**Hand-over note: carton stacking cell, contract packer**

The customer stacks cartons by hand at the end of several lines, and people are getting hurt backs. They want a collaborative robot arm for palletizing, on its own stand, complete with gripper. We expect to sell 300 a year.

**The work**
- Cartons of up to 20 kg, 100 to 300 mm high. The smallest at full weight has a 250 mm square top. On the pallet they touch on all sides.
- Reach 1,700 mm. A 1,200 × 800 mm pallet, 150 mm high, stands along each side of the stand. Stacks go up to 1.8 m above the floor.
- The roller conveyor may slope by up to 15°.
- Six cartons a minute, placed to ±1 mm.

**The site**
- Floor space 1.3 × 0.7 m. The concrete may be drilled.
- The station is moved by pallet truck and may weigh 350 kg.
- The station is rated at 3,000 W and runs from one 230 V, 16 A single-phase outlet. Air at 6 bar.
- Cardboard dust and the odd splash: IP54 for the arm, IP20 for the stand.
- It must take signals from a safety scanner, the conveyor and both pallet places, and join the network.
- Operators choose the stacking pattern at the machine, standing.

**People and faults**
- People walk up to it. ISO 10218-1 and ISO/TS 15066 apply.
- Neither arm nor carton may fall in a power cut. If the air fails, there must be time to set the carton down.
- With the power off, somebody pinned sideways by the arm must be able to push it away.

**Interface**
- The tool face follows ISO 9409-1-50-4-M6, as the customer has other tools.

**Price**
- The station should sell below €60,000, so it should cost us no more than €30,000 to build.

**Design reasoning**

## Heights and distances set the arm

Wrist housing, flange, stem and gripper put the wrist axis 285 mm above a carton's top. A 100 mm carton on an empty pallet therefore needs the wrist at 535 mm, and a full stack needs it at 2,085 mm. I put the shoulder axis J2 at 1,427 mm, near the middle of that range, on a stand 1,200 mm high.

A mast with a lift would need 1.55 m of stroke, and still two more axes to follow a sloping conveyor. A four-axis arm with levelling rods is cheaper, but always holds its gripper plumb, so it cannot meet a 15° slope squarely. I choose six hinges. Links of 850 and 765 mm and a wrist offset of 96 mm give 1,711 mm from J2 to the tool axis.

## What 20 kg does to each joint

Carton and gripper weigh about 24.4 kg. Stretched level they load J2 with 24.4 × 9.81 × 1.711 = 410 N m. With the arm's own weight I estimate 700 N m at J2 and 279 N m at J3.

Every joint has a strain-wave gear, a frameless 48 V motor and a crossed roller bearing round a hollow shaft. A planetary gear with 5 arc minutes of play would let the tool wander 2.5 mm at full reach, and we have ±1 mm.

- J1 and J2: 6 N m × 160 × 0.78 = 750 N m lasting, 1,120 N m at peak.
- J3: 3.5 × 100 × 0.8 = 280 N m, 430 at peak.
- J4: 80 N m, 160 at peak.
- J5 and J6: 50 N m, 105 at peak.

J1 carries no weight, but swinging about 175 kg m² at 5 m/s² takes some 510 N m. Its bearing also takes the arm's tilt.

The middle of a 300 mm carton hangs 435 mm below the wrist axes. At 5 m/s² sideways the carton alone puts 20 × 5 × 0.435 = 44 N m on J5. J4 also carries the 96 mm offset: 20 × (9.81 × 0.096 + 5 × 0.435) = 62 N m, and about 72 with the gripper. J4 is therefore one gear size above J5 and J6. The larger size in all three would add weight that J3 cannot hold.

## Four joint sizes, two sets of insides

The price aim rules out six different joints. J1 and J2 share a gear and motor, and so do J5 and J6. Shaft bearings, seals, encoders and drive boards come in only two sets, one for J1 to J3 and one for the wrists.

J1 to J3 have bought disc brakes. J2's holds 9 × 160 = 1,440 N m, twice the load. J1 holds no weight, so it gets J3's smaller brake: 5.5 × 160 = 880 N m, or 545 N at the stretched wrist. The slim wrists have a spring-lifted pin that catches a toothed plate, and a slipping clutch softens the blow.

## Castings, tubes and their joints

Base, six joint housings and elbow piece are sand-cast in A356, each round one core. Die casting would need eight costly dies for 300 sets a year, and milling from solid would waste most of the metal. Sand casting asks for walls of 4 to 6 mm and 2 mm of stock on machined faces.

At J1 to J5 the output flange sits in a socket. Countersunk screws enter from the side and two dowels carry torque, so no bolt flange sticks out. A stretched EPDM ring covers the screws and the 1 mm gap.

The links are 6061-T6 tubes, 114.3 × 6 and 90 × 4 mm. J2's brake may grip 30 % harder than rated, and then bends the first with 1,870,000 / 52,500 = 36 MPa; three times that beside a pin hole is 107 MPa, against a yield of 276. The motor's peak gives 64 MPa there, and 6061-T6 bears 95 without end. Welding would soften the tube and pull the end faces out of line, so turned flanges are glued in and cross-pinned in a jig.

Motor cans, spacers and lids are turned. Rotor shafts are hardened 42CrMo4 with ground seats.

## Holding a carton by its top

Touching cartons leave no room for side clamps, so the gripper uses vacuum. A three-chamber extrusion carries a foam pad with 25 cells. A 250 mm top covers 16 of them if it is picked 13 mm off centre both ways: 16 × 1,018 mm² × 0.04 MPa = 650 N, against 20 × (9.81 + 5) = 296 N when lifting hard. A ball valve shuts each uncovered cell.

The gripper hangs on a 170 mm aluminium stem, which leaves room for ejector and hose end. A 5 m/s² swing bends its neck with about 13 MPa, and 24 MPa in the fillet.

The suction valve is open without current. A 5 l receiver and the ejector's non-return valve cover an air failure.

## Wires inside, air outside

Power and signal wires run through the hollow shafts. The air tubes, 8 and 6 mm, cannot pass a wrist shaft's 12 mm bore side by side. They run in a 38 mm hose outside, on POM holders clamped to the links. That hose limits J1 and J6 to half a turn each way.

## A stiff column in a thin skin

J2's brake can tip the stand with 1,440 N m; 300 kg on a 600 mm wide plate rights it with only 300 × 9.81 × 0.3 = 880 N m. Four M16 anchors hold it down; two share (1,870 − 880) / 0.565 = 1,750 N, a fraction of what one bears.

The plate lies flat on the concrete, which leaves no room for a pallet truck's forks, 85 mm high when lowered. Feet would make that room, but would leave the column on a plate that bends. Four M20 threads near the corners take jacking screws from the box instead. With the arm folded and the anchors undone, each is turned a little at a time until the plate stands 100 mm up. The truck enters from a long side, between screws 954 mm apart, and lifts them clear of the floor. Even with all 300 kg at mid-span, the 12 mm plate, with a section modulus of 14,400 mm³, bears only 300 × 9.81 × 954 / (4 × 14,400) = 49 MPa.

A self-supporting sheet box would be weakened by its door and hatches. A 200 × 200 × 8 mm column carries the arm instead, and leans about 0.1 mrad under 700 N m, or 0.2 mm at the tool. The floor plate's bend between column and anchors comes on top; it is still to be worked out, and may call for ribs. The skin is 2 mm sheet, laser-cut and folded, which suits both price and mass.

The arm's seat must be flat, but a whole welded stand is awkward on a mill. The 25 mm top plate is therefore welded to a 150 mm column head and machined there; the head's far end is then welded to the column.

Controller, 3,000 W supply and breaker sit behind the door. Air parts have their own space behind two hatches. A sloping console carries touch panel and stop button.

## Building and servicing it

The stand is welded, coated and wired first. The base is bolted on, its plug mated, and the moulded cable box dropped over it. Each motor is built in its can. Gear and output enter the housing from the front, the motor from the rear. The arm then grows from J1 outward. Boards and brakes are reached under the lids.

## Check against the brief

- **20 kg at 1,700 mm:** the reach is met at 1,711 mm with the wrist turned outward. Holding 20 kg there is to be tested: by estimate J2 is at 700 of 750 N m, but J3, at 279 of 280, has no margin and needs a stronger motor and gear, or less weight beyond it. The hose's slack for that wrist position is to be tested too.
- **Cartons:** met; a 250 mm top picked 13 mm off centre gets 650 N. The gripper then overhangs it by up to 33 mm. Picked on centre, only nine cells are covered, which hold 366 N.
- **Stacks and pallets:** met. At the top of a 1.8 m stack the straight arm reaches √(1,615² − 658²) + 96 = 1,571 mm; on the lowest layer it reaches 1,442 mm. With the pallet 150 mm from the floor plate and centred on the arm, its far corner is 1,390 mm out. The middle of the farthest small carton is only about 1,220 mm out, so the elbow can bend upward over the stack's near edge, and the turning shoulder, which sweeps a radius of 345 mm, clears a full stack by about 100 mm.
- **15° slope:** met; J5 needs about 25 of 50 N m.
- **Six a minute:** to be tested. A 90° swing at full reach takes at least 1.5 s within 5 m/s². The speed caps and the leak test named below add to the cycle.
- **±1 mm:** to be tested.
- **Floor space:** met, 1,144 × 600 mm.
- **Mass:** met; the drawn volumes give about 300 kg of the 350.
- **Pallet truck:** met; the jacking screws lift the plate by 100 mm, and the forks need 85.
- **Supply and air:** met; the arm takes 48 × 60 = 2,880 W at peak and half that lastingly, the outlet gives 230 × 16 = 3,680 W, and the ejector runs on 4 to 6 bar.
- **IP54 and IP20:** to be tested.
- **Signals, operator panel, tool face:** met; sockets serve scanner, conveyor, pallets and network, the touch panel sits 1.1 m up, and the flange has four M6 on a 50 mm circle and a 31.5 mm pilot.
- **ISO 10218-1 and ISO/TS 15066:** to be tested. J1 can move the stretched tool at 2.09 × 1.711 = 3.6 m/s, so the scanner's distance and the speed beside people must be worked out first.
- **Power cut:** met once the brakes are shut, as they hold and suction stays on; open otherwise, with a drop of up to 0.3 m. When lowering at 120°/s and full reach J2 would run on by about 45°, and let the carton down by more than 1 m before it stops. The controller therefore holds J2 and J3 to 30°/s, or 0.52 rad/s, when they lower. In the 60 ms before J2's brake shuts, the load adds 700 / 175 × 0.06 = 0.24 rad/s and the arm turns 0.04 rad. The brake then needs 175 × 0.76² / (2 × 740) = 0.07 rad, so the carton drops by 0.11 × 1,711 = 190 mm. By the same sum J3, with about 35 kg m² to stop, can add 100 mm. The safety tests above must count with that drop, and the customer must say whether it is allowed; if not, J2 and J3 need quicker brakes or a lower speed. Whether the suction holds through such a stop is also to be worked out.
- **Air failure:** from full height down to an empty pallet's near edge J2 turns by about 125°, which at 30°/s takes up to 4.5 s. The receiver should give 6 s for that set-down; to be tested. If a tube bursts, leaky board may hold for only 3.5 s, so the controller must briefly shut off the air before each lift and refuse a carton that loses vacuum too fast to last 4.5 s; the model has no such test yet.
- **Pushing free:** missed near the stand, and not shown farther out. At the stretched wrist it takes a hard push of at least 545 N plus the gear's drag, and halfway in about 1,090 N. J1 needs a weaker brake and a cap on its speed, both to be worked out from a push near the stand and from how far the arm may swing on in a power cut. A 200 N m brake yields to 250 N halfway in, but lets the stretched arm swing on from 120°/s by 175 × 2.09² / (2 × 200) = 1.9 rad, or 110°. The model below has neither the weaker brake, nor J1's speed cap, nor the hand release asked for below, and must not be released without them.
- **Cost:** not costed; quotes must show the €30,000 before release. Shared joint parts, sand castings and the sheet skin serve it.

Three more points stay open. A full carton on a level tool needs about 94 N m at J5, which its motor gives only briefly, so the controller must keep it within 25° of plumb. There are no hard stops, so safety-rated software must keep the arm off its own stand, and has yet to be proved. The brakes have no hand release, which could leave someone trapped under the arm: J2 and J3 need one that works with the lids shut and the arm propped.

design.py (build123d, millimetres) builds the pieces and their assembly, and ends with product, the parts list, where each made piece names the folder of its shop programs. Its other words: bodies: what moves as one, the first standing still; joins: how the copies of a body hold; joints: a tree, each at 0 in the pose drawn; stops: copies that meet at the end of a range; couples: gears, screws, belts and cables; followers: pushed along until they touch; springs: their two ends; cables: drawn only; order: each copy with the way it comes from, and how far; show: about six seconds of the product at work; stands: false if it is held, hung or bolted down; mounted: what a wall, door or bench holds; yearly: how many are made in a year; spec: the ratings, loads, sizes and flows of such a product; drives: what moves each axis; tools: tool points with their payload. Part 1 of 4:

FILE: design.py
"""Six-axis palletizing cobot, 20 kg at 1700 mm, on its stand, with hose and foam vacuum gripper."""
from collections import defaultdict
from dataclasses import dataclass, replace
from math import acos, asin, atan2, cos, degrees, hypot, radians, sin, tan
from types import SimpleNamespace as Sizes

from build123d import *


# ---------------------------------------------------------------- skeleton
SHOULDER_HEIGHT = 230  # J2 above the mounting face
UPPER_ARM = 850
FOREARM = 765
UPPER_ARM_RISE = 25.5  # degrees above level
FOREARM_FALL = 51  # degrees below level
ELBOW_LIMIT = 160  # each way from the straight arm
JOINT_GAP = 1

# ---------------------------------------------------------------- standard threads
PITCH = {2.5: 0.45, 3: 0.5, 4: 0.7, 5: 0.8, 6: 1, 8: 1.25, 10: 1.5, 12: 1.75}
CLEARANCE = {2.5: 2.9, 3: 3.4, 4: 4.5, 5: 5.5, 6: 6.6, 8: 9, 10: 11, 12: 13.5}
CAP_HEAD = {2.5: 4.5, 3: 5.5, 4: 7, 5: 8.5, 6: 10, 8: 13, 10: 16, 12: 18}  # ISO 4762
COUNTERBORE = {3: 6.5, 4: 8, 5: 10, 6: 11, 8: 14}
HEX_KEY = {2.5: 2, 3: 2.5, 4: 3, 5: 4, 6: 5, 8: 6, 10: 8, 12: 10}
SUNK_HEAD = 2.24  # ISO 10642, times the thread
PILOT_PLAY = 0.08  # off every spigot
GLUE_GAP = 0.1
PRESS = 0.04  # on ground and finish-turned seats
JOURNAL_OVER, SEAT_PLAY, END_FLOAT = 0.01, 0.03, 0.2  # rotor bearings: k5 journals, G7 seats; the front ring is bonded and the rear one floats
RING_STRETCH, RING_LIP_PRESS = 0.015, 0.2  # cover rings are moulded under size, and press on the next housing
EDGE = 0.5  # lead-in on turned corners
SEAL_LEAD = 0.9  # length of the 30 degree cones over which a seal's lip or a bearing is pushed, DIN 3760
RING_LEAD = Sizes(angle=20, length=0.9, edge=0.3)  # the cone that squeezes an O-ring into its gland, and the radius of its two edges, ISO 3601-2
CLOCK_PLAY, LASER_PLAY = 0.2, 0.2  # round a dowel that only clocks a piloted part; in a laser-cut bore

# ---------------------------------------------------------------- joint modules
# A module's z runs from the housing's front face to its lid, and its x toward the housing's stub.
BRAKE_ANGLE, SOLENOID_POLE, PIN_GAP = 180, 2, 0.5
CATCH_TEETH = 3
WAVES, WAVE_PRESS = 3, 0.1  # a wave spring is drawn that far into each of its two rings
BOARD_T = 1.6


def rear_set(**sizes):
    """What stands behind a motor, with its levels above the rear plate's floor."""
    r = Sizes(**{"clutch": None, **sizes})
    r.guard = r.well[1]
    r.board_lift = r.guard + r.post
    r.z_tube_bearing = r.hub.end - 1 - r.tube_bearing[2]
    if c := r.clutch:
        c.z_catch = r.hub.flange[1] + c.lining
        c.z_ring = c.z_catch + r.catch_t + c.lining
        c.z_wave = c.z_ring + c.ring_t
        c.z_shim = c.z_wave + c.wave_height
        c.z_clip = c.z_shim + c.shim[1] + c.ring_t
        r.pin_top = c.z_catch - PIN_GAP
        r.stroke = r.guard - r.pin_top
    return r


# J1 to J3 have spring-applied disc brakes, drawn released: magnet, armature, lined disc and end plate
DISC_BRAKE = Sizes(d=110, bore=58, height=14.5, magnet=8, plate=2, disc=(88, 2.5), gap=0.1, hub_play=0.1, pcd=100, screws=4, screw=(4, 14), lead_z=11, grams=(700, 45))
DISC_BRAKE.z_disc = DISC_BRAKE.height - DISC_BRAKE.plate - DISC_BRAKE.gap - DISC_BRAKE.disc[1]

# Rotor bearings, brake, encoders and board come in two sets
# A long motor overhangs its front bearing: boss_wall stands round that bearing, and boss_gap is the rotor's room over it
LARGE = rear_set(
    name="Large", journal=35, seat=34, core=40, collar=44, shaft_bore=26, shaft_tail=8, bearing=(35, 55, 10), bearing_type="6907-2RS", seal=(35, 47, 7), lip=2, boss_wall=4, boss_gap=1,
    tube=(25, 2), tube_seal=(25, 35, 4), tube_bearing=(25, 37, 7), tube_bearing_type="6805-2RS",
    plate_d=142, plate_pilot=115, plate_rim=16, plate_spigot=3, well=(DISC_BRAKE.d, DISC_BRAKE.magnet), plate_screw=(4, 35), plate_screw_angles=(15, 105, 225, 315),
    post_r=65, posts=6, post_thread=4, post_hex=7, post=15, board_d=142, board_hole=26, rack_lift=15,
    hub=Sizes(nose=41, d=54, flange=(0.5, 13.5), sleeve=42, flats=44, end=17), brake_ohms=115, board_notch=(8, 55.5),
    ring_skirt=15, ring_top=19.5, motor_ring=(38, 52), output_ring_d=36,
    # Blind-mate connectors between the rear plate and the board; each pin's place across, and its hole in the board
    plugs=[Sizes(name="motor", rating="3 poles, 60 A", angle=60, r=66, w=21, t=8, corner=4, nose=6, pins=((-6.5, 2.7), (0, 2.7), (6.5, 2.7)))], lead_way=(12, 38, 7),
    # Leads: 48 V and 0 V of 6 mm2 and the control cable, their lanes, their sockets toward the shaft, the wrists and the stub, and the motor's of 4 mm2
    wires=(4, 4, 3), guard_bore=12, bend=12.5, lanes=(4, 0, -3.5), socket_z=6, socket_r=48, socket_angles=(240, 240, 240), socket_ys=(3.6, -3.6, -15), outlet_ys=(19.5, 14.5, -15),
    stub_pads=((52, 2.6), (52, -4.6), (52, -16)), motor_lead=3.4, brake_socket=(-59.5, 17))
SMALL = rear_set(
    name="Small", journal=20, seat=19, core=22, collar=25, shaft_bore=16, shaft_tail=4, bearing=(20, 27, 4), bearing_type="6704-2RS", seal=(20, 26, 4), lip=1, boss_wall=1.5, boss_gap=0.5,
    tube=(15, 1.5), tube_seal=(15, 21, 3), tube_bearing=(15, 24, 5), tube_bearing_type="6802-2RS",
    plate_d=70, plate_pilot=52, plate_rim=8, plate_spigot=1.5, well=(56.5, 4.5), plate_screw=(3, 20), plate_screw_angles=(25, 113, 247, 335),
    post_r=31.5, posts=4, post_thread=3, post_hex=5, post=10, board_d=72, board_hole=16, rack_lift=0,
    # The wrists have room for a pin brake only. At 3000 rpm a gap between two teeth passes in 5.4 ms; pin and plunger, 3.3 g, rise their 3 mm in 4.3 ms.
    # The catch plate then brings 0.2 J onto the pin, which the well's wall backs at the height of the blow.
    pin_r=28.5, pin_d=6, catch_r=27.5, catch_t=2, tooth=(12, 4.5),
    spring=Sizes(d=3.3, wire=0.3, fitted=10, free=17, coils=14, pocket=3.7, pocket_r=29),  # 0.75 N locked, 1.3 N released
    hub=Sizes(nose=22.5, d=38, flange=(0.4, 1.5), sleeve=28, flats=26.6, end=10.5), brake_ohms=150, board_notch=(13, 22),
    clutch=Sizes(lining=0.5, ring_t=0.8, wave=(29, 37, 0.6), wave_height=2, shim=(40, 0.5), clip=(27.2, 32, 0.6), groove=0.7),
    bracket=(22, 34, 24, 3), bracket_screw=(2.5, 8), bracket_holes=(30, 9), solenoid=(11, 15), solenoid_nose=(6, 0.75), plunger_d=2, solenoid_force=1.3,
    ring_skirt=9.4, ring_top=12, motor_ring=(23, 34), output_ring_d=22,
    plugs=[Sizes(name="motor", rating="3 poles, 15 A", angle=90, r=32.2, w=13, t=5.4, corner=2, nose=4, pins=((-4, 1.8), (0, 1.8), (4, 1.8))),
           Sizes(name="harness", rating="2 poles of 15 A and 3 of 2 A", angle=0, r=32.2, w=15, t=5.4, corner=2, nose=4, pins=((5.2, 1.8), (1.7, 1.8), (-1.2, 0.9), (-3.2, 0.9), (-5.2, 0.9)))],
    lead_way=(7, 19, 4), harness_way=(0, 9, 28),
    # 48 V and 0 V of 1.5 mm2, motor leads of 0.75 mm2; the fourth socket is the tool's
    wires=(2.2, 2.2, 2.4), guard_bore=8, bend=7.5, lanes=(2.3, 0, -2.3), socket_z=4.4, socket_r=12, socket_angles=(270, 270, 180, 0), socket_ys=(1.2, -1.2, 0, 0),
    motor_lead=1.6, brake_socket=(-27.5, 9.5))
VENT = (4.5, 2)  # width and depth of the groove that lets air in under a brake pin
HEAT_BLOCK = Sizes(inner=31, outer=69, width=52, pad_end=58, pad_t=1.5, squeeze=0.3, screw=(4, 16), screw_at=(63, 19), counterbore=5, step=(56, 7))
HEAT_BLOCK.height = LARGE.post - HEAT_BLOCK.pad_t + HEAT_BLOCK.squeeze
RACK = Sizes(t=1.5, hole=30, ring=62, arm=10, tie_hole=3.2, tie_span=15, tie_r=22, tie=(2.5, 1))
STUD = 6  # male end of a standoff
GEAR_SCREWS = 12
HUB_SCREWS = 8
KEEPER_ANGLES, STACK_DOWEL_ANGLE = (90, 270), 180  # two keeper screws hold the meshed gear to the web until the motor is in
TUBE_COLLAR, TUBE_SLIP = (3, 2), 0.02  # the cable tube's collar over its pilot, and its play in the rear bearing


def drive(**sizes):
    """One size of gear and motor, with the levels at which its parts stand."""
    g = Sizes(**{"flange": sizes["name"] + " output flange", "inset": 0, "overhang": 0, "spline_screw": None, **sizes})
    r = g.rear
    g.z_gear = g.bearing_w + g.gear_length
    g.z_spline = g.z_gear - g.spline_w - END_FLOAT * bool(g.inset)
    g.z_cam = g.z_gear - 1 - g.cam_w
    g.z_web = g.z_gear - g.inset
    g.z_spacer = g.z_web if g.inset else g.z_spline
    g.z_can = g.z_web + g.web_t
    g.z_bearing = g.z_gear + r.seal[2] + r.lip
    g.bearing_boss = (r.bearing[1] + 2 * r.boss_wall, g.z_bearing + r.bearing[2])
    g.z_stator = g.bearing_boss[1] + 1 - g.overhang
    g.z_rear_bearing = g.z_stator + g.stator[2] + 1
    g.z_plate = g.z_rear_bearing + r.bearing[2] + r.lip
    g.z_can_end = g.z_plate - r.plate_rim
    g.z_board = g.z_plate + r.board_lift
    g.flange_t = g.socket + JOINT_GAP
    g.ring_w = g.socket + 0.8
    return g


# Cup-type strain-wave sets, crossed roller bearings and frameless motors
# Rated torque is the motor's lasting torque through the gear at 75 to 80 %, within the gear's limit for average load; peak is within the gear's limit for starts and stops.
# Rims, bolt circles, bosses and lengths of the gears are those of the CSG-2A component sets, ordered with a rigid hollow cam and a tapped boss. The output bearings are ordered to drawing.
# The disc brakes hold 880 N m at J1, 1440 at J2 and 550 at J3: twice the loaded arm's weight at J2 and J3. At 30 % over that they stay under what the gears bear for a moment, 2030 and 840.
# A wrist's clutch slips at 2 x 0.3 x its spring's force x the linings' mean radius: 180 N m at J4 and 130 at J5 and J6, whose gears bear 370 and 190 for a moment.
#   Each is run in and set to that on a torque bench by its shim, 0.1 to 1 mm; 0.05 mm is 6.5 N m. The controller tries every brake against its motor at each start.
SIZE_45 = drive(
    name="Size 45", rear=LARGE, ratio=160, rated=750, peak=1120, motor="1500 W, 6 Nm rated, 9 Nm peak, 3200 rpm with field weakening", brake=9,
    d=160, pcd=140, screw=(8, 90), screw_seat=12, bearing_w=22, race_d=112, cup_d=114.3, gear_length=57, spline_d=155, spline_pcd=140, spline_w=19, cam_w=17, boss=(72, 14),
    spacer_bore=122, web_t=10, web_bore=124, keeper=(6, 80), keeper_seat=8, stack_dowel=(4, 40), spacer_dowel=(4, 10),
    hub_pilot=36, hub_pcd=54, hub_screw=(12, 45), hub_dowel=(4, 30), hub_dowel_r=31, hub_t=9, recess_d=100, spigot=140, socket=17, rim_thread=6, rim_screws=14, dowel=(10, 16), dowel_r=61, ring_t=2,
    stator=(115, 80, 54), end_turns=7, overhang=14, can_flange=(160, 14), can_waist=128,
    grams=dict(spline=1100, cup=480, cam=880, outer=1500, inner=1320, stator=1390, rotor=800))
# The size 32 spline is smaller than its bearing: it is ordered with tapped holes, screwed to a rib in the spacer, and stands in the web's bore
SIZE_32 = drive(
    name="Size 32", rear=LARGE, ratio=100, rated=280, peak=430, motor="900 W, 3.5 Nm rated, 5.8 Nm peak", brake=5.5,
    d=138, pcd=125, screw=(5, 65), screw_seat=11, bearing_w=20, race_d=96, cup_d=82, gear_length=42, spline_d=110, spline_pcd=100, spline_w=14, cam_w=13, boss=(52, 10), inset=4, spline_screw=(5, 20),
    spacer_bore=112, rib=(88, 8), web_t=8, web_bore=110, keeper=(5, 55), keeper_seat=10, stack_dowel=(4, 20), spacer_dowel=(4, 10),
    hub_pilot=26, hub_pcd=40, hub_screw=(8, 35), hub_dowel=(3, 28), hub_dowel_r=22.5, hub_t=7, recess_d=92, spigot=126, socket=15, rim_thread=5, rim_screws=14, dowel=(8, 16), dowel_r=55, ring_t=2,
    stator=(115, 80, 40), end_turns=7, can_flange=(138, 16), can_waist=125,
    grams=dict(spline=400, cup=175, cam=330, outer=1050, inner=930, stator=1000, rotor=650))
# J4 carries the carton 96 mm off its axis, and so is a size above J5 and J6
SIZE_25 = drive(
    name="Size 25", rear=SMALL, ratio=100, rated=80, peak=160, motor="330 W, 1.05 Nm rated, 2.1 Nm peak", wave_spring=(180, 3.4),
    d=85, pcd=75, screw=(4, 55), screw_seat=7, bearing_w=14, race_d=60, cup_d=63.5, gear_length=34, spline_d=85, spline_pcd=75, spline_w=10, cam_w=9, boss=(40, 10),
    spacer_bore=67, web_t=5, web_bore=67, keeper=(3, 45), keeper_seat=7.5, stack_dowel=(3, 24), spacer_dowel=(3, 8),
    hub_pilot=20, hub_pcd=30, hub_screw=(6, 30), hub_dowel=(3, 20), hub_dowel_r=17, hub_t=5.5, recess_d=42, spigot=66, socket=11, rim_thread=4, rim_screws=10, dowel=(5, 12), dowel_r=29, ring_t=1.5,
    stator=(52, 38, 40), end_turns=4, can_flange=(85, 10), can_waist=SMALL.plate_d,
    grams=dict(spline=175, cup=90, cam=155, outer=260, inner=235, stator=210, rotor=170))
SIZE_20 = drive(
    name="Size 20", rear=SMALL, ratio=100, rated=50, peak=105, motor="210 W, 0.67 Nm rated, 1.4 Nm peak", wave_spring=(130, 3),
    d=70, pcd=62, screw=(3, 45), screw_seat=6, bearing_w=12, race_d=48, cup_d=51, gear_length=29, spline_d=70, spline_pcd=62, spline_w=7.5, cam_w=7, boss=(32, 8),
    spacer_bore=55, web_t=4, web_bore=54, keeper=(3, 40), keeper_seat=4.5, stack_dowel=(3, 20), spacer_dowel=(3, 8),
    hub_pilot=16, hub_pcd=24, hub_screw=(5, 25), hub_dowel=(2, 18), hub_dowel_r=14, hub_t=5, recess_d=40, spigot=66, socket=11, rim_thread=4, rim_screws=10, dowel=(4, 10), dowel_r=28.5, ring_t=1.5,
    stator=(52, 38, 28), end_turns=4, overhang=6, can_flange=(70, 0), can_waist=0,
    grams=dict(spline=100, cup=65, cam=90, outer=165, inner=135, stator=135, rotor=90))
# J1 carries the whole arm's tilt: its flange is wider, so that the screws clamp a thin skirt of the base onto it.
# It holds no weight and takes J3's brake, so that 550 N at the stretched arm's wrist push it off a person.
BASE_DRIVE = Sizes(**{**vars(SIZE_45), "flange": "Base output flange", "spigot": 170, "brake": SIZE_32.brake})
CUP_WALL = 0.8
RIM_SCREW_SINK = 0.3  # below the face that covers a countersunk head
SEAM = (5, 1)  # width and depth of the line that a cover ring's lip leaves at its joint
RING_FLARE = (2, 5)  # a flared lip's bore and diameter, over the bearing seat that it surrounds

# ---------------------------------------------------------------- link tubes and their end flanges
UPPER_TUBE = (114.3, 6)
FOREARM_TUBE = (90, 4)
END_PILOT_LENGTH, END_COLLAR, END_WALL, TUBE_PLAY = 4, 8, 4.5, 0.3
CROSS_PIN = Sizes(d=6, grip=4, edge=10, sunk=0.3)  # through tube and spigot, under a hose band
SHOULDER_END = Sizes(name="Shoulder flange", d=190, t=13, cone=(158, 18), tube=UPPER_TUBE, pilot=152, pcd=171, screw=(6, 20), screws=14, dowel=(6, 14))
ELBOW_END = Sizes(name="Elbow flange", d=174, t=11, cone=(144, 22), tube=UPPER_TUBE, pilot=138, pcd=156, screw=(5, 16), screws=14, dowel=(5, 12))
FOREARM_END = Sizes(name="Forearm flange", d=172, t=9, cone=(146, 42), tube=FOREARM_TUBE, pilot=138, pcd=156, screw=(4, 14), screws=14, dowel=(5, 12))
WRIST_END = Sizes(name="Wrist flange", d=116, t=9, cone=(96, 8), tube=FOREARM_TUBE, pilot=92, pcd=105, screw=(4, 14), screws=10, dowel=(4, 10))

# ---------------------------------------------------------------- housings and lids
LARGE_LID = Sizes(name="Large lid", d=192, wall=5, height=22, top=4, edge=10, lip=(2.5, 5), cord=2, rear=LARGE, screw=(4, 10))
ELBOW_LID = Sizes(name="Elbow lid", d=170, wall=5, height=22, top=4, edge=10, lip=(2.5, 5), cord=2, rear=LARGE, screw=(4, 10))
WRIST_1_LID = Sizes(name="Wrist 1 lid", d=116, wall=4.5, height=16, top=3, edge=10, lip=(2.5, 4), cord=1.5, rear=SMALL, screw=(3, 8))
WRIST_LID = Sizes(name="Wrist lid", d=84, wall=4, height=14, top=2.5, edge=6.5, lip=(1.25, 3.5), cord=1.5, rear=SMALL, screw=(3, 8))
BLEND = 6  # between barrel and stub
STUB_LIP, SOCKET_FLOOR = 14, 10
STOCK = 2  # on cast faces that are machined


def housing(lid_post, **sizes):
    """A T housing: its barrel holds a drive, and its stub, `reach` from the axis and `front` from the front face, takes a tube end or the next drive's flange."""
    h = Sizes(**{"nose": None, "end": None, "takes": None, "window": False, "lid_post": lid_post, **sizes})
    r = h.drive.rear
    h.d, h.wall = h.lid.d, h.lid.wall
    h.z_lid_post = h.drive.z_board + BOARD_T + (r.rack_lift + RACK.t if r.rack_lift else 0)
    h.length = h.z_lid_post + lid_post + h.lid.top - h.lid.height
    return h


BASE_HOUSING = housing(name="Base housing", drive=BASE_DRIVE, lid=LARGE_LID, lid_post=8, front=87, reach=118, stub=162, neck=104, takes=SIZE_45, rim_screw=20)
SHOULDER_HOUSING = housing(name="Shoulder housing", drive=SIZE_45, lid=LARGE_LID, lid_post=18, front=96, reach=128, stub=184, end=SHOULDER_END)
ELBOW_HOUSING = housing(name="Elbow housing", drive=SIZE_32, lid=ELBOW_LID, lid_post=18, front=88, reach=102, stub=164, end=ELBOW_END)
WRIST_1_HOUSING = housing(name="Wrist 1 housing", drive=SIZE_25, lid=WRIST_1_LID, lid_post=25, front=72, reach=78, stub=108, end=WRIST_END, nose=(98, 11))
WRIST_2_HOUSING = housing(name="Wrist 2 housing", drive=SIZE_20, lid=WRIST_LID, lid_post=8, front=41, reach=62, stub=80, neck=50, takes=SIZE_25, rim_screw=12, window=True)
WRIST_3_HOUSING = housing(name="Wrist 3 housing", drive=SIZE_20, lid=WRIST_LID, lid_post=8, front=41, reach=54, stub=80, neck=50, takes=SIZE_20, rim_screw=12)
# The elbow piece's seam: its height, width and depth, and the degrees it runs round before the stub
ELBOW_PIECE = Sizes(name="Elbow piece", d=168, wall=5, length=217, edge=10, crown=3, seam=(16, 5, 1.5, 280), front=89, reach=101, stub=148, neck=94, takes=SIZE_32, rim_screw=20, end=FOREARM_END)
FACET_COVER = Sizes(seat=47, d=80, t=16, edge=3, pilot=56, lip=(3, 3.5), cord=1.5, crease=12, slope=24, pcd=68, screw=(3, 16), screw_seat=8, angles=[FOREARM_FALL + 90 * k for k in (1, 2, 3)])
BASE = Sizes(foot=(235, 16), lower_d=191, upper_d=186, wall=6, floor=SOCKET_FLOOR, neck=104, foot_bore=165, pcd=212, screw=(10, 30), screws=6, dowel=(8, 20), rim_screw=16,
             takes=BASE_DRIVE, socket_z=40, socket_flat=(34, 2.5), socket_thread=(24, 1.5))
BASE.height = SHOULDER_HEIGHT - BASE_HOUSING.front - JOINT_GAP
TOOL_FLANGE = Sizes(d=63, skirt=76, t=15, pcd=50, thread=6, pilot=31.5, dowel=(6, 12))  # ISO 9409-1-50-4-M6

# ---------------------------------------------------------------- hose and its holders
HOSE_D = 38
BAND = Sizes(t=0.8, w=18, bend=1, flat=1, ear=16, screw_at=10, screw=(5, 18), grip=0.5)  # rolled that much under its tube
HOLDER = Sizes(d=52, bore=39, t=15, lift=44, tongue=8, gap=2)
UPPER_BANDS = (221, 657)  # from J2
FOREARM_BANDS = (174, 623)  # from J3
SHOULDER_END.band, ELBOW_END.band = UPPER_BANDS[0] - SHOULDER_HOUSING.reach, UPPER_ARM - UPPER_BANDS[1] - ELBOW_HOUSING.reach  # from each flange's face
FOREARM_END.band, WRIST_END.band = FOREARM_BANDS[0] - ELBOW_PIECE.front, FOREARM - FOREARM_BANDS[1] - WRIST_1_HOUSING.reach

# ---------------------------------------------------------------- gripper
# The stem is turned in one piece. A swing of 20 kg at 5 m/s2 bends its neck with 41 N m: 13 MPa, and 24 in the fillet, of the 95 that 6061-T6 bears without end.
STEM = Sizes(d=40, height=170, foot_d=104, flange_t=8, neck=34, neck_from=(136, 141), fillet=3, bores=(30, 22), bore_step=124, pilot_length=4, lead_hole=(8, 50),
             screw=(6, 16), square=56, foot_screw=(6, 20), key_hole=7)
# 25 cells hold 1000 N at 40 kPa, and 16 hold 650 N. The ball valve of an uncovered cell shuts, and then passes 0.3 l/min.
PORT_VALVE = Sizes(thread=(8, 0.75), length=8, hexagon=10, head=2.5, bore=2)
GRIPPER = Sizes(length=276, width=290, height=34, top=5, bottom=3.5, side=14, web=12, corner=3, ports=5, pitch=56, passage_d=16,
                cap_t=5, gasket_t=2, squeeze=0.3, cap_screw=(5, 16), ejector_thread=(16, 1), switch_thread=(12, 1), ejector_at=(-120, 0), switch_at=(50, 90))
FOAM = Sizes(side=276, t=25, cell=36, corner=8)
CARTON_HEIGHT = 300  # the tallest at the full 20 kg
STRAP = Sizes(w=12.7, t=2, heights=(89, 107))  # heights above the gripper
AIR_TUBES = Sizes(supply=8, blow_off=6, ys=(-3.3, 4.2), bend=26)
SLEEVE = Sizes(d=42, grip=14, cone=8, mouth=16)
# The hose's axis comes down at `lean` and meets the air tubes' lane along the stem at the height `knee`, `run` beyond the hose's end
ANCHOR = Sizes(lane=24.5, knee=115, lean=45, run=19, wall=3, squeeze=0.4, back=32, width=26, corner=7, channel=(29, 17), bottom=80, top=136, slit=2, ear=(5, 11), screw=(4, 20))
TOOL_PLUG = Sizes(thread=(8, 1), flange=(14.5, 1.5), engaged=5, d=11, length=32)  # M8, IEC 61076-2-104

# ---------------------------------------------------------------- stand
SHEET, SHEET_BEND = 2, 3
STAND = Sizes(left=-292, right=772, height=1200, depth=300, slope=238, corner=14, strip=212, strip_return=18, seam=3)
# Four jacking screws M20 x 140, from the box, lift the floor plate 100 mm for a pallet truck's forks
FLOOR = Sizes(t=12, margin=40, depth=600, corner=20, anchor=18, anchor_in=35, jack=(20, 2.5), jack_in=(95, 35))
SEAM_SEAL = Sizes(t=4.5, w=12, sunk=2.5)  # squeezed by a third between two folded edges, where it is the seam's dark line
# The top plate is welded to a short head, which fits the mill; there its seat is faced, tapped and reamed. The head's bevelled end is then welded to the column, far from those fits.
COLUMN = Sizes(side=200, wall=8, corner=16, head=150, bevel=6)
TOP_PLATE = Sizes(left=-270, right=125, depth=260, t=25, corner=10, cable_hole=60, middle_hole=150, seat=(240, 1), studs=(224, 232), stud=8)
MOUNT = Sizes(t=5, y=-77, bottom=250, top=900)
DOOR = Sizes(at=(440, 585), opening=(520, 630), lap=25, vent_at=(440, 380))
HATCH = Sizes(at=(0, 0), heights=(880, 300), opening=(200, 480), lap=25)  # in the nose's end wall, over the valve block and the air receiver
FAN = Sizes(at=(300, 1080), side=148, t=9, cutout=124, depth=60, holes=134, louvres=15, slot=4)
CONSOLE = Sizes(length=322, width=284, t=4, screen_at=-45, screen=(200, 262, 6), cutout=(176, 238), depth=34, screws=(188, 250), stop_at=105)
LAMP_AT = ((374, -100), (374, 100))
LAMP = Sizes(d=50, base=13, height=36, dome=20)
CABLE_BOX = Sizes(left=-250, right=-119, front=-60, back=100, height=65, wall=3, draft=1, corner=8, boss=15, screw=(5, 16), screw_seat=4, fitting_x=-200, fitting_hole=40, slot=30)
CLINCH = Sizes(hole=5.4, d=7.9, height=2, shank=0.9)  # self-clinching nut M4
PANEL_SCREW, PANEL_HOLE, PANEL_THREAD = 4, 22.5, (22, 1.5)  # 22 mm control devices, IEC 60947-5-1
MAINS_AT, AIR_AT, SWITCH_Z = (640, 120), (0, 590), 800  # the air comes in between the hatches
CELL_SOCKETS = {"Safety socket": (480, 120), "Conveyor socket": (430, 120), "Pallet socket": (380, 120), "Network socket": (330, 120)}
UNITS = {"Controller": Sizes(at=(440, 720), size=(400, 280, 170), earth=[(-105, -120)]), "Power supply": Sizes(at=(380, 420), size=(278, 178, 64), earth=[(-120, -70)]),
         "Circuit breaker": Sizes(at=(660, 330), size=(36, 84, 70), earth=[])}
VALVE = Sizes(at=(0, 800), size=(90, 110, 60), earth=[])  # on the column, in the nose and apart from all that carries mains
RECEIVER = Sizes(at=(0, 300), d=160, length=320, dome=50, axis=85, boss=(20, 15), foot=(70, 390), saddle=(50, 200), screws=(50, 370))  # on the column, under the valve block
UNIT_EAR, UNIT_EAR_T = 16, 3
EARTH_AT = {"Mains inlet": (560, 310), "Door": (585, 310), "Controller": (535, 310), "Power supply": (510, 310)}  # a stud on the mounting plate for each earth wire
DOOR_EARTH_AT, EARTH_SCREW = (600, 340), (5, 8)

DECK = STAND.height - SHEET  # the top plate's face
SEAT_Z = DECK - TOP_PLATE.seat[1]  # the arm stands here
CABLE_HOLE_AT = ((CABLE_BOX.left + CABLE_BOX.right) / 2, (CABLE_BOX.front + CABLE_BOX.back) / 2)
SLOPE_TOP = STAND.right - STAND.slope


# ================================================================ sketch and hole helpers
def contour(corners, edge=EDGE):
    """A turned section from its corners (diameter, z) or (diameter, z, radius). Square outside corners get a lead-in. Gives (start, end, arc centre or None) in radius and z."""
    points = [Vector(c[0] / 2, c[1]) for c in corners]
    area = sum(a.cross(b).Z for a, b in zip(points, points[1:] + points[:1]))
    nodes = []
    for i, p in enumerate(points):
        back, on = points[i - 1] - p, points[(i + 1) % len(points)] - p
        u, v = back.normalized(), on.normalized()
        if len(corners[i]) > 2 and corners[i][2]:
            half = radians(u.get_angle(v)) / 2
            run = corners[i][2] / tan(half)
            nodes += [(p + u * run, p + (u + v).normalized() * (corners[i][2] / sin(half))), (p + v * run, None)]
        elif len(corners[i]) == 2 and p.X > 0 and abs(u.dot(v)) < 1e-6 and v.cross(u).Z * area > 0 and min(back.length, on.length) > 0.6:
            run = min(edge, 0.3 * min(back.length, on.length))
            nodes += [(p + u * run, None), (p + v * run, None)]
        else:
            nodes.append((p, None))
    return [(a, b, centre) for (a, centre), (b, _) in zip(nodes, nodes[1:] + nodes[:1])]


def section(corners, edge=EDGE):
    """The face of a turned section, in the XZ plane."""
    edges = [Edge.make_three_point_arc(a, c + ((a + b) / 2 - c).normalized() * (a - c).length, b) if c else Edge.make_line(a, b) for a, b, c in contour(corners, edge)]
    return Plane.XZ * Face(Wire(edges))


def sleeve(bore, d, z0, z1):
    return [(bore, z0), (d, z0), (d, z1), (bore, z1)]


@dataclass
class Holes:
    """Like holes. Each spot is a mouth, with its z pointing out of the metal."""
    spots: list
    d: float
    depth: float
    through: bool = False
    thread: float = 0
    thread_depth: float = 0
    pitch: float = 0
    sink: float = 0
    counterbore: tuple = None
    reamed: bool = False


def tapped(spots, thread, engaged, through=False, pitch=None):
    pitch = pitch or PITCH[thread]
    thread_depth = engaged if through else round(engaged + 2 * pitch, 1)
    return Holes(spots, round(thread - pitch + 0.001, 1), thread_depth if through else round(thread_depth + 2 * pitch, 1), through, thread, thread_depth, pitch)


def clear(spots, thread, depth, **more):
    return Holes(spots, CLEARANCE[thread], depth, True, **more)


def dowelled(spots, dowel, slip=False):
    return Holes(spots, dowel[0] + (0.02 if slip else -0.01), dowel[1] / 2 + 0.5 * slip, reamed=True)


def clocked(spots, dowel, depth, through=True):
    return Holes(spots, dowel[0] + CLOCK_PLAY, depth, through)


def drill(holes):
    """Cuts holes in the part that is being built."""
    for h in holes:
        above = 1 if h.sink else 0.2
        steps = [(0, -h.depth)] if h.through else [(h.d, -h.depth), (0, -h.depth - 0.3 * h.d)]
        if h.thread:
            steps = [(h.thread, -h.thread_depth)] + [(h.d, -h.thread_depth)] * (not h.through) + steps
        else:
            steps = [(h.d, -h.depth)] * h.through + steps
        if h.sink:
            steps = [(h.sink + 2 * above, above), (h.d, -(h.sink - h.d) / 2)] + steps
        if h.counterbore:
            steps = [(h.counterbore[0], -h.counterbore[1]), (h.d, -h.counterbore[1])] + steps
        with Locations(*h.spots):
            add(Solid.revolve(section([(*s, 0) for s in [(0, above), *[(steps[0][0], above)] * (not h.sink), *steps]]), 360, Axis.Z), mode=Mode.SUBTRACT)


FLIP = Rot(180, 0, 0)


def at_angles(r, z, angles, up=True):
    return [Rot(0, 0, a) * Pos(r, 0, z) * (Location() if up else FLIP) for a in angles]


def spaced(count):
    """Even angles that leave the x axis free."""
    return [(k + 0.5) * 360 / count for k in range(count)]


def circle_of(pcd, z, count, up=True):
    return at_angles(pcd / 2, z, spaced(count), up)


def round_rim(d, z, count):
    return [Rot(0, 0, a) * Pos(d / 2, 0, z) * Rot(0, 90, 0) for a in spaced(count)]


def corners_of(width, height, x=0, y=0):
    return [(x + i * width / 2, y + k * height / 2) for i in (-1, 1) for k in (-1, 1)]


def moved(frame, holes):
    return [replace(h, spots=[frame * s for s in h.spots]) for h in holes]


def turned(corners, holes=(), edge=EDGE):
    with BuildPart() as part:
        revolve(section(corners, edge), Axis.Z)
        drill(holes)
    return part.part


# ================================================================ standard parts
def make_screw(standard, d, length):
    head = {"ISO4762": [(d, 0, 0), (CAP_HEAD[d], 0, 0), (CAP_HEAD[d], 0.9 * d), (0.9 * CAP_HEAD[d], d), (0, d)],
            "ISO7380": [(d, 0, 0), (1.9 * d, 0, 0), (1.9 * d, 0.1 * d), (1.5 * d, 0.38 * d), (0.8 * d, 0.55 * d), (0, 0.55 * d)],
            "ISO10642": [(d, -(SUNK_HEAD - 1) * d / 2), (SUNK_HEAD * d, 0), (0, 0)]}[standard]
    key = HEX_KEY[d] if standard == "ISO4762" else 0.62 * d
    with BuildPart() as screw:
        revolve(section([(0, -length), (0.8 * d, -length), (d, 0.1 * d - length), *head]), Axis.Z)
        with BuildSketch(Plane.XY.offset(head[-1][1])):
            RegularPolygon(key / 2, 6, major_radius=False)
        extrude(amount=-0.45 * d, mode=Mode.SUBTRACT)
    return screw.part


def make_nut(thread, across_flats, height):
    with BuildPart() as nut:
        with BuildSketch():
            RegularPolygon(across_flats / 2, 6, major_radius=False)
            Circle(thread / 2, mode=Mode.SUBTRACT)
        extrude(amount=height)
    return nut.part


def make_clinch_nut(c=CLINCH):
    return turned([(PANEL_SCREW, -c.shank, 0), (c.hole, -c.shank, 0), (c.hole, 0), (c.d, 0), (c.d, c.height), (PANEL_SCREW, c.height, 0)], edge=0.2)


def make_dowel(d, length):
    return turned(sleeve(0, d, 0, length), edge=d / 10)


def make_o_ring(bore, cord):
    with BuildPart() as ring:
        Torus((bore + cord) / 2, cord / 2)
    return ring.part


def standoff_bore(length):
    return min(length - 1, 8)


def make_standoff(r, length):
    with BuildPart() as standoff:
        with BuildSketch():
            RegularPolygon(r.post_hex / 2, 6, major_radius=False, rotation=30)
        extrude(amount=length)
        revolve(section(sleeve(0, r.post_thread, -STUD, 0.5), 0.3), Axis.Z)
        drill([Holes([Pos(0, 0, length)], r.post_thread, standoff_bore(length), True)])
    return standoff.part


# ================================================================ bought parts of a joint
def gear_holes(g, z, depth):
    return [clear(circle_of(g.pcd, z, GEAR_SCREWS, up=False), g.screw[0], depth)]


def keeper_spots(g, z):
    return at_angles(g.pcd / 2, z, KEEPER_ANGLES, up=False)


def stack_dowel_spot(g, z, up=False):
    """The web's dowel clocks spline, spacer and motor can."""
    return at_angles(g.pcd / 2, z, [STACK_DOWEL_ANGLE], up)


def stack_dowel_end(g):
    """It stands as deep in the spacer as in the can."""
    return (g.z_spacer + g.z_can - g.stack_dowel[1]) / 2


def spacer_dowel_spot(g, up=False):
    """The spacer's dowel clocks the output bearing."""
    return at_angles(g.pcd / 2, g.bearing_w, [STACK_DOWEL_ANGLE + 180], up)


def hub_dowel_spot(g, z):
    """The inner ring's dowel clocks cup and flange."""
    return at_angles(g.hub_dowel_r, z, [0], up=False)


def make_output_bearing_outer(g):
    middle = g.bearing_w / 2
    holes = clear(circle_of(g.pcd, JOINT_GAP, GEAR_SCREWS, up=False), g.screw[0], g.bearing_w, counterbore=(COUNTERBORE[g.screw[0]] - 0.5, g.screw_seat - JOINT_GAP))
    keepers = clear(keeper_spots(g, JOINT_GAP), g.keeper[0], g.bearing_w, counterbore=(COUNTERBORE[g.keeper[0]] - 0.5, g.keeper_seat - JOINT_GAP))
    bore = g.race_d + 0.1
    return turned([*sleeve(bore, g.d, JOINT_GAP, g.bearing_w), (bore, 1.4 * middle), (bore + 0.5 * middle, middle, 0), (bore, 0.6 * middle)],
                  [holes, keepers, clocked(spacer_dowel_spot(g, up=True), g.spacer_dowel, g.spacer_dowel[1] / 2 + 1, through=False)])


def make_output_bearing_inner(g):
    middle = g.bearing_w / 2
    race = [(g.race_d, 0.6 * middle), (g.race_d + 0.5 * middle, middle, 0), (g.race_d, 1.4 * middle)]
    return turned([(g.hub_pilot, 0), (g.race_d, 0), *race, (g.race_d, g.bearing_w - 1), (g.boss[0], g.bearing_w - 1), (g.boss[0], g.bearing_w), (g.hub_pilot, g.bearing_w)],
                  [clear(circle_of(g.hub_pcd, 0, HUB_SCREWS, up=False), g.hub_screw[0], g.bearing_w), Holes(hub_dowel_spot(g, 0), g.hub_dowel[0] - 0.01, g.bearing_w, True)])


def make_flexspline(g):
    z, rim, inside = g.bearing_w, g.z_gear - 1, g.cup_d - 2 * CUP_WALL
    cup = [(g.hub_pilot, z), (g.boss[0], z), (g.boss[0], z + 1), (g.cup_d, z + 1, 2), (g.cup_d, rim, 0), (inside, rim, 0), (inside, z + 1 + CUP_WALL, 1.2),
           (g.boss[0], z + 1 + CUP_WALL), (g.boss[0], z + g.boss[1]), (g.hub_pilot, z + g.boss[1])]
    return turned(cup, [tapped(circle_of(g.hub_pcd, z, HUB_SCREWS, up=False), g.hub_screw[0], g.boss[1], through=True), clocked(hub_dowel_spot(g, z), g.hub_dowel, g.boss[1])])


def spline_spots(g, before=0):
    return circle_of(g.spline_pcd, g.z_spline - before, GEAR_SCREWS, up=False)


def make_circular_spline(g):
    if g.inset:
        holes = [tapped(spline_spots(g), g.spline_screw[0], g.spline_w, through=True)]
    else:
        holes = [clear(spline_spots(g), g.screw[0], g.spline_w), clear(keeper_spots(g, g.z_spline), g.keeper[0], g.spline_w), clocked(stack_dowel_spot(g, g.z_spline), g.stack_dowel, g.spline_w)]
    return turned(sleeve(g.cup_d + 0.2, g.spline_d, g.z_spline, g.z_spline + g.spline_w), holes)


def make_wave_generator(g):
    """The cam with its thin ball bearing; a groove on each side shows the ball track. The shaft's end stops on a lip."""
    r, (_, seal_d, seal_w) = g.rear, g.rear.tube_seal
    d, z0, z1, bore, lip = g.cup_d - 2 * CUP_WALL - 0.2, g.z_cam, g.z_cam + g.cam_w, r.seat - PRESS, r.shaft_bore + 0.5
    track = [(0.8 * d, 0), (0.8 * d, 1.5), (0.93 * d, 1.5), (0.93 * d, 0)]
    hub = [(bore, z0 + r.lip), (lip, z0 + r.lip, 0), (lip, z0), (seal_d, z0), (seal_d, z0 - seal_w), (seal_d + 4, z0 - seal_w), (seal_d + 4, z0)]
    return turned([*hub, *[(t, z0 + k) for t, k in track], (d, z0), (d, z1), *[(t, z1 - k) for t, k in track[::-1]], (bore, z1)])


def make_stator(g):
    d, bore, length = g.stator
    z0, z1, turns = g.z_stator, g.z_stator + length, (bore + 2, 0.92 * d)
    return turned([(turns[0], z0, 1), (turns[1], z0, 1), (turns[1], z0 + g.end_turns), (d - GLUE_GAP, z0 + g.end_turns), (d - GLUE_GAP, z1 - g.end_turns), (turns[1], z1 - g.end_turns),
                   (turns[1], z1, 1), (turns[0], z1, 1), (turns[0], z1 - g.end_turns), (bore, z1 - g.end_turns), (bore, z0 + g.end_turns), (turns[0], z0 + g.end_turns)])


def make_rotor(g):
    """A long rotor is ordered with a recess, so that its rim runs round the boss of the front bearing."""
    bore, d, recess, z0, z1 = g.rear.core + GLUE_GAP, g.stator[1] - 1, g.bearing_boss[0] + 2 * g.rear.boss_gap, g.z_stator + g.end_turns, g.z_stator + g.stator[2] - g.end_turns
    front = [(bore, z0 + g.overhang), (recess, z0 + g.overhang), (recess, z0)] if g.overhang else [(bore, z0)]
    return turned([*front, (d, z0), (d, z1), (bore, z1)])


def ring_split(size):
    return size[0] + 0.4 * (size[1] - size[0])


def make_bearing_ring(size, outer):
    bore, d, w = size
    split, ridge = ring_split(size) + 0.1 * outer, min(0.5 * w, 0.3 * (d - bore))
    track = [(split, 0.25 * w, 0), (split + ridge, 0.5 * w, 0), (split, 0.75 * w, 0)]
    return turned([*sleeve(split, d, 0, w), *track[::-1]] if outer else [(bore, 0), (split, 0), *track, (split, w), (bore, w)], edge=0.3)


def make_shaft_seal(bore, d, w):
    return turned([(bore + 0.02, 0, 0), (bore + 1.6, 0, 0), (bore + 1.6, w - 1), (d - 1.8, w - 1), (d - 1.8, 0, 0), (d, 0), (d, w), (bore + 0.02, w)], edge=0.3)


def make_wave_spring(c):
    (bore, d, t), steps = c.wave, 8 * WAVES
    rise = c.wave_height + 2 * WAVE_PRESS - t
    rims = [Edge.make_spline([Vector(across / 2, 0, rise / 2 * (1 - cos(radians(360 * WAVES * k / steps))) - WAVE_PRESS).rotate(Axis.Z, 360 * k / steps) for k in range(steps)], periodic=True)
            for across in (bore, d)]
    with BuildPart() as spring:
        add(Solid.extrude(Face.make_surface_from_curves(*rims), (0, 0, t)))
    return spring.part


def make_retaining_ring(c):
    return turned([(*corner, 0) for corner in sleeve(c.clip[0], c.clip[1], 0, c.clip[2])])


def make_shim(r):
    d, t = r.clutch.shim
    return turned(sleeve(r.hub.sleeve + 0.1, d, 0, t))


def disc_brake_spots(z, b=DISC_BRAKE):
    return circle_of(b.pcd, z, b.screws)


def make_disc_brake(b=DISC_BRAKE):
    """Stands on its magnet, in the rear plate's well."""
    d, room, z0, z1 = b.d - PILOT_PLAY, b.disc[0] + 1, b.z_disc - b.gap, b.height - b.plate
    return turned([*sleeve(b.bore, d, 0, b.height), (b.bore, z1), (room, z1), (room, z0), (b.bore, z0)],
                  [clear(disc_brake_spots(b.height), b.screw[0], b.height, counterbore=(COUNTERBORE[b.screw[0]], b.height - b.magnet))])


def make_brake_disc(b=DISC_BRAKE, hub=LARGE.hub):
    """Floats on the hub's square."""
    with BuildPart() as disc:
        with BuildSketch(Plane.XY.offset(b.z_disc)):
            Circle(b.disc[0] / 2)
            RectangleRounded(hub.flats + b.hub_play, hub.flats + b.hub_play, 4, mode=Mode.SUBTRACT)
        extrude(amount=b.disc[1])
        chamfer(disc.faces().sort_by(Axis.Z)[0].inner_wires()[0].edges(), EDGE)
    return disc.part


def make_motor_encoder_ring(r):
    bore, (inner, d) = r.hub.sleeve + GLUE_GAP, r.motor_ring
    return turned([(bore, r.ring_skirt), (d, r.ring_skirt), (d, r.ring_top), (inner, r.ring_top), (inner, r.hub.end), (bore, r.hub.end)], edge=0.3)


def make_output_encoder_ring(r):
    """A light press fit, up against the inner ring of the tube's bearing; that ring strips it off when the tube is drawn out."""
    bore, nose, z = r.tube[0] - 2 * TUBE_SLIP, ring_split(r.tube_bearing) - 0.6, r.z_tube_bearing + r.tube_bearing[2]
    return turned([(bore, z), (nose, z), (nose, z + 0.5), (r.output_ring_d, z + 0.5), (r.output_ring_d, r.ring_top), (bore, r.ring_top)], edge=0.2)


def make_encoder_reader(r):
    return turned(sleeve(r.board_hole, r.motor_ring[1] + 2, r.ring_top + 0.5, r.board_lift), edge=0.3)


def make_bush(bore, d, length, lip):
    """A rubber guard for wires, pushed into a hole until its lip lies on z = 0."""
    return turned([(bore, -length), (d + 0.2, -length), (d + 0.2, 0), (d + 2 * lip, 0), (d + 2 * lip, 1), (bore, 1)], edge=0.3)


def make_solenoid(r):
    """Stands on z = 0, with its threaded nose below."""
    (d, length), nose, bore = r.solenoid, -r.bracket[3], r.plunger_d + 0.1
    inside = [(0, length - 1), (2 * r.plunger_d + 0.1, length - 1), (2 * r.plunger_d + 0.1, SOLENOID_POLE), (bore, SOLENOID_POLE)]
    return turned([(bore, nose), (r.solenoid_nose[0], nose), (r.solenoid_nose[0], 0), (d, 0), (d, length), (0, length), *inside], edge=0.3)


def make_plunger(r):
    tip, top = -r.bracket[3] - r.stroke, r.solenoid[1] - 1 - r.stroke
    return turned([(0, tip), (r.plunger_d, tip), (r.plunger_d, SOLENOID_POLE), (2 * r.plunger_d, SOLENOID_POLE), (2 * r.plunger_d, top), (0, top)], edge=0.2)


def plug_nose(p, play=0):
    """One corner is cut off as a key."""
    with BuildSketch() as nose:
        Rectangle(p.t - 2 + play, p.w - 3 + play)
        chamfer(nose.vertices().group_by(Axis.X)[-1].sort_by(Axis.Y)[-1], p.t / 4)
    return nose.sketch


def make_plug(p, length):
    """The half that is soldered under a board; z = 0 is the face on which the halves meet."""
    with BuildPart() as plug:
        with BuildSketch():
            RectangleRounded(p.t, p.w, p.corner - GLUE_GAP / 2)
        extrude(amount=length)
        extrude(plug_nose(p), -p.nose)
        chamfer(plug.edges().group_by(Axis.Z)[0], EDGE)
    return plug.part

def make_socket(p, length):
    """The half on the leads."""
    with BuildPart() as socket:
        with BuildSketch():
            RectangleRounded(p.t, p.w, p.corner - GLUE_GAP / 2)
        extrude(amount=-length)
        extrude(plug_nose(p, 0.2), -p.nose - 0.5, mode=Mode.SUBTRACT)
    return socket.part


def make_gap_pad(b=HEAT_BLOCK):
    with BuildPart() as pad:
        with Locations((b.inner, 0, 0)):
            Box(b.pad_end - b.inner, b.width, b.pad_t, align=(Align.MIN, Align.CENTER, Align.MIN))
    return pad.part


def make_tool_socket(p=TOOL_PLUG):
    """Stands in the mouth of J6's cable tube, at z = 0, and closes it."""
    bore, (flange, t) = SMALL.tube[0] - 2 * SMALL.tube[1] - GLUE_GAP, p.flange
    return turned([(0, -10), (bore, -10), (bore, 0), (flange, 0), (flange, t), (p.thread[0], t), (p.thread[0], t - p.engaged - 1), (0, t - p.engaged - 1)], edge=0.3)


def make_tool_plug(p=TOOL_PLUG):
    return turned([(0, -p.engaged), (p.thread[0], -p.engaged), (p.thread[0], 0), (p.d, 0), (p.d, p.length - 8, 0), (6, p.length), (0, p.length)], edge=0.3)


def make_cable_tie(k=RACK):
    """Through two holes of the wire rack, whose underside is z = 0, and round the wires below it."""
    (w, t), under = k.tie, max(LARGE.wires)
    with BuildPart() as tie:
        with BuildSketch(Plane.YZ):
            with Locations((0, (k.t - under) / 2)):
                RectangleRounded(k.tie_span + t, k.t + under + 2 * t, t)
                Rectangle(k.tie_span - t, k.t + under, mode=Mode.SUBTRACT)
        extrude(amount=w / 2, both=True)
        with Locations((0, 0, k.t + t / 2)):
            Box(2 * w, 2 * w, 3, align=(Align.CENTER, Align.CENTER, Align.MIN))
    return tie.part


# ================================================================ made parts of a joint
def hub_profile(g, outside, recess_d, t):
    return [(g.hub_pilot, -g.hub_t), (recess_d, -g.hub_t), (recess_d, -t), *outside, (g.hub_pilot, 0)]


def hub_holes(g):
    return [clear(circle_of(g.hub_pcd, -g.hub_t, HUB_SCREWS, up=False), g.hub_screw[0], g.hub_t), clocked(hub_dowel_spot(g, -g.hub_t), g.hub_dowel, g.hub_t)]


def output_flange_profile(g):
    rim = g.spigot - PILOT_PLAY
    top = [(rim, -JOINT_GAP), (g.race_d, -JOINT_GAP), (g.race_d, 0)] if rim > g.d else [(rim, 0)]
    return hub_profile(g, [(rim, -g.flange_t), *top], g.recess_d, g.flange_t)


def dowel_angles(g):
    """Two dowels, opposite and between the rim's screws, carry the joint's torque."""
    first = g.rim_screws // 4 * 360 / g.rim_screws
    return first, first + 180


def output_flange_holes(g):
    return [*hub_holes(g), dowelled(at_angles(g.dowel_r, -g.flange_t, dowel_angles(g)[:1], up=False), g.dowel, slip=True),
            tapped(round_rim(g.spigot, -JOINT_GAP - g.socket / 2, g.rim_screws), g.rim_thread, 2.3 * g.rim_thread if g.rear is LARGE else 7)]


def dowel_slot(g):
    """The second dowel runs in a radial slot, open to the recess, so that the two need not agree in pitch: its width, its depth and the radius of its round end."""
    return g.dowel[0] + 0.02, g.dowel[1] / 2 + 0.5, g.dowel_r + 0.3


def make_output_flange(g):
    width, depth, end = dowel_slot(g)
    with BuildPart() as flange:
        revolve(section(output_flange_profile(g)), Axis.Z)
        drill(output_flange_holes(g))
        with BuildSketch(Plane.XY.offset(-g.flange_t)):
            with Locations(Rot(0, 0, dowel_angles(g)[1])):
                SlotCenterPoint((end / 2, 0), (end, 0), width)
        extrude(amount=depth, mode=Mode.SUBTRACT)
    return flange.part


def tool_flange_profile(f=TOOL_FLANGE):
    return hub_profile(SIZE_20, [(f.d, -f.t), (f.d, 4 - f.t), (f.skirt, -3), (f.skirt, -0.5), (SIZE_20.race_d, -0.5), (SIZE_20.race_d, 0)], f.pilot, f.t)


def tool_flange_holes(f=TOOL_FLANGE):
    return [*hub_holes(SIZE_20), tapped(circle_of(f.pcd, -f.t, 4, up=False), f.thread, 8), dowelled(at_angles(f.pcd / 2, -f.t, [0], up=False), f.dowel, slip=True)]


def tool_flange_reliefs(f=TOOL_FLANGE, g=SIZE_20):
    """The hub screws' heads pass in flutes of the pilot bore."""
    return [clear(circle_of(g.hub_pcd, -f.t, HUB_SCREWS, up=False), g.hub_screw[0], f.t, counterbore=(CAP_HEAD[g.hub_screw[0]] + 0.5, f.t - g.hub_t))]


def make_tool_flange():
    return turned(tool_flange_profile(), tool_flange_holes()[1:] + tool_flange_reliefs())


def cable_tube_profile(g):
    """The hollow output shaft. Its pilot is pressed through the cup's boss and the bearing's inner ring up to a collar, and so centres one on the other; the flange slips on its nose."""
    (d, wall), (over, t), end = g.rear.tube, TUBE_COLLAR, g.z_plate + g.rear.ring_top
    nose, pilot, collar, z, shank = g.hub_pilot - PILOT_PLAY, g.hub_pilot + PRESS, g.hub_pilot + over, g.bearing_w + g.boss[1], d - TUBE_SLIP
    return [(d - 2 * wall, -g.hub_t), (nose, -g.hub_t), (nose, 0, 0), (pilot, 1, 0), (pilot, z), (collar, z), (collar, z + t), (shank, z + t),
            (shank, end - SEAL_LEAD), (shank - 1, end), (d - 2 * wall, end, 0)]


def make_cable_tube(g):
    return turned(cable_tube_profile(g))


def gear_spacer_profile(g):
    if not g.inset:
        return sleeve(g.spacer_bore, g.spline_d - 0.2, g.bearing_w, g.z_spacer)
    seat, (bore, t) = g.spline_d + SEAT_PLAY, g.rib
    return [(g.spacer_bore, g.bearing_w), (g.d - 0.2, g.bearing_w), (g.d - 0.2, g.z_spacer), (seat, g.z_spacer), (seat, g.z_spline), (bore, g.z_spline), (bore, g.z_spline - t), (g.spacer_bore, g.z_spline - t)]


def gear_spacer_holes(g):
    """From the front: the stack's screws, the keepers, an inset spline's screws and the bearing's dowel. From the rear: the web's dowel."""
    length = g.z_spacer - g.bearing_w
    rib = [clear(spline_spots(g, g.rib[1]), g.spline_screw[0], g.rib[1])] if g.inset else []
    return [*gear_holes(g, g.bearing_w, length), clear(keeper_spots(g, g.bearing_w), g.keeper[0], length), *rib, dowelled(spacer_dowel_spot(g), g.spacer_dowel),
            clocked(stack_dowel_spot(g, g.z_spacer, up=True), g.stack_dowel, g.z_spacer - stack_dowel_end(g) + 1, through=False)]


def make_gear_spacer(g):
    return turned(gear_spacer_profile(g), gear_spacer_holes(g))


def winding_room(g):
    """For the front end turns: its diameter and its floor."""
    return 0.92 * g.stator[0] + 1.5, g.z_stator - 1


def motor_can_profile(g):
    r, (flange_d, flange_t), end = g.rear, g.can_flange, g.z_can_end
    d, z_lip, z_stack = g.stator[0], g.z_gear + r.seal[2], g.z_stator + g.end_turns
    waist = [(flange_d, g.z_can + flange_t), (g.can_waist, g.z_can + flange_t)] if g.can_waist else []
    rim = [(g.can_waist, end - r.plate_rim), (r.plate_d, end - r.plate_rim)] if 0 < g.can_waist < r.plate_d else []
    pilot = [(r.plate_pilot, end), (r.plate_pilot, end - r.plate_spigot - 1), (d, end - r.plate_spigot - 1)] if r.plate_pilot > d else [(d, end)]
    lip_d, (room, floor), (boss_d, z_boss) = r.seal[1] - 2 * r.lip, winding_room(g), g.bearing_boss
    boss = [(boss_d, floor), (boss_d, z_boss)] if g.overhang else []
    return [(r.seal[1], g.z_gear), (g.web_bore, g.z_gear), (g.web_bore, g.z_can), (flange_d, g.z_can), *waist, *rim, (r.plate_d, end), *pilot,
            (d, z_stack), (room, z_stack), (room, floor), *boss, (r.bearing[1] + SEAT_PLAY, z_boss), (r.bearing[1] + SEAT_PLAY, g.z_bearing),
            (lip_d, g.z_bearing), (lip_d, z_lip), (r.seal[1], z_lip)]


def motor_can_holes(g):
    """From the front: the stack's screws and the web's dowel. From the rear: the plate's screws, and the pocket of a pin brake's spring."""
    r, spots = g.rear, circle_of(g.pcd, g.z_can, GEAR_SCREWS, up=False)
    front = [tapped(spots, g.screw[0], g.can_flange[1], through=True) if 0 < g.can_waist < g.pcd - g.screw[0] else tapped(spots, g.screw[0], g.screw_seat + g.screw[1] - g.z_can),
             clocked(stack_dowel_spot(g, g.z_can), g.stack_dowel, g.z_spacer - stack_dowel_end(g) + 1, through=False)]
    pocket = [Holes(at_angles(r.spring.pocket_r, g.z_can_end, [BRAKE_ANGLE]), r.spring.pocket, r.spring.fitted)] if r.clutch else []
    return front, [tapped(at_angles(r.post_r, g.z_can_end, r.plate_screw_angles), r.plate_screw[0], r.plate_screw[1] - r.plate_rim - r.guard), *pocket]


def harness_depth(g):
    """Of the notch in a small can, from its rear end: past the wires' bend, or all the way if the can has no flange."""
    return 2 * g.rear.bend if g.can_waist else g.z_can_end - g.z_can


def notch(angle, width, inner):
    """A round-ended notch, open to the rim."""
    with BuildSketch() as slot:
        with Locations(Rot(0, 0, angle) * Pos(inner + 25, 0)):
            SlotOverall(50, width)
    return slot.sketch


def make_motor_can(g):
    with BuildPart() as can:
        revolve(section(motor_can_profile(g)), Axis.Z)
        drill(sum(motor_can_holes(g), []))
        if g.rear is SMALL:
            extrude(Pos(0, 0, g.z_can_end) * notch(*g.rear.harness_way), -harness_depth(g), mode=Mode.SUBTRACT)
    return can.part


def rotor_shaft_profile(g):
    r, journal = g.rear, g.rear.journal + JOURNAL_OVER
    front, z_seal, z_core, z_rotor, z_hub, tail = g.z_cam + r.lip, g.z_cam + g.cam_w, g.z_bearing + r.bearing[2], g.z_stator + g.end_turns + g.overhang, g.z_plate - r.lip, g.z_plate + r.shaft_tail
    return [(r.shaft_bore, front), (r.seat, front), (r.seat, z_seal), (journal, z_seal + SEAL_LEAD), (journal, z_core), (r.core, z_core), (r.core, z_rotor - 3),
            (r.collar, z_rotor - 3), (r.collar, z_rotor), (r.core, z_rotor), (r.core, g.z_rear_bearing), (journal, g.z_rear_bearing), (journal, z_hub - SEAL_LEAD), (r.seat, z_hub),
            (r.seat, tail), (r.shaft_bore, tail)]


def make_rotor_shaft(g):
    return turned(rotor_shaft_profile(g))


def rear_plate_profile(r):
    """z = 0 is the floor of a well, which centres a disc brake, or keeps every lead from a spinning catch plate."""
    floor, pilot, recess = -r.lip - r.bearing[2], r.plate_pilot - PILOT_PLAY, r.plate_pilot - 2 * r.plate_spigot
    lip_d, spigot_end = r.bearing[1] - 3 * r.lip, -r.plate_rim - r.plate_spigot
    return [(lip_d, 0), (r.well[0], 0), r.well, (r.plate_d, r.guard), (r.plate_d, -r.plate_rim), (pilot, -r.plate_rim), (pilot, spigot_end), (recess, spigot_end), (recess, floor),
            (r.bearing[1] + SEAT_PLAY, floor), (r.bearing[1] + SEAT_PLAY, END_FLOAT - r.lip), (lip_d, END_FLOAT - r.lip)]


def either_side(at, z):
    return [Pos(at[0], side * at[1], z) for side in (-1, 1)]


def rear_plate_holes(r, b=HEAT_BLOCK):
    """The plate's own screws and the posts; then solenoid bracket and brake pin, or heat block and disc brake."""
    on_wall = lambda angle, at: [Rot(0, 0, angle) * s for s in either_side(at, r.guard)]
    holes = [clear(at_angles(r.post_r, r.guard, r.plate_screw_angles), r.plate_screw[0], r.guard + r.plate_rim), tapped(circle_of(2 * r.post_r, r.guard, r.posts), r.post_thread, STUD)]
    if r.clutch:
        return [*holes, tapped(on_wall(BRAKE_ANGLE, r.bracket_holes), r.bracket_screw[0], r.bracket_screw[1] - r.bracket[3]),
                Holes(at_angles(r.pin_r, 0, [BRAKE_ANGLE]), r.pin_d, r.plate_rim + r.plate_spigot, True, reamed=True)]
    return [*holes, tapped(on_wall(r.plugs[0].angle, b.screw_at), b.screw[0], b.screw[1] - b.height + b.counterbore),
            tapped(disc_brake_spots(0), DISC_BRAKE.screw[0], DISC_BRAKE.screw[1] - DISC_BRAKE.magnet)]


def underside_notches(r):
    """The way of the motor's leads and a brake pin's vent: angle, width, inner radius, and depth from the spigot's end."""
    vent = [(BRAKE_ANGLE, VENT[0], r.pin_r - VENT[0] / 2, r.plate_spigot + VENT[1])] if r.clutch else []
    return [(r.plugs[0].angle, *r.lead_way[:2], r.plate_spigot + r.lead_way[2]), *vent]


def bay(p, play):
    """Room for a connector, open to the rim; x runs outward."""
    with BuildSketch() as room:
        with Locations((p.r - (p.t + play) / 2, 0)):
            RectangleRounded(4 * p.t, p.w + play, p.corner, align=(Align.MIN, Align.CENTER))
    return room.sketch
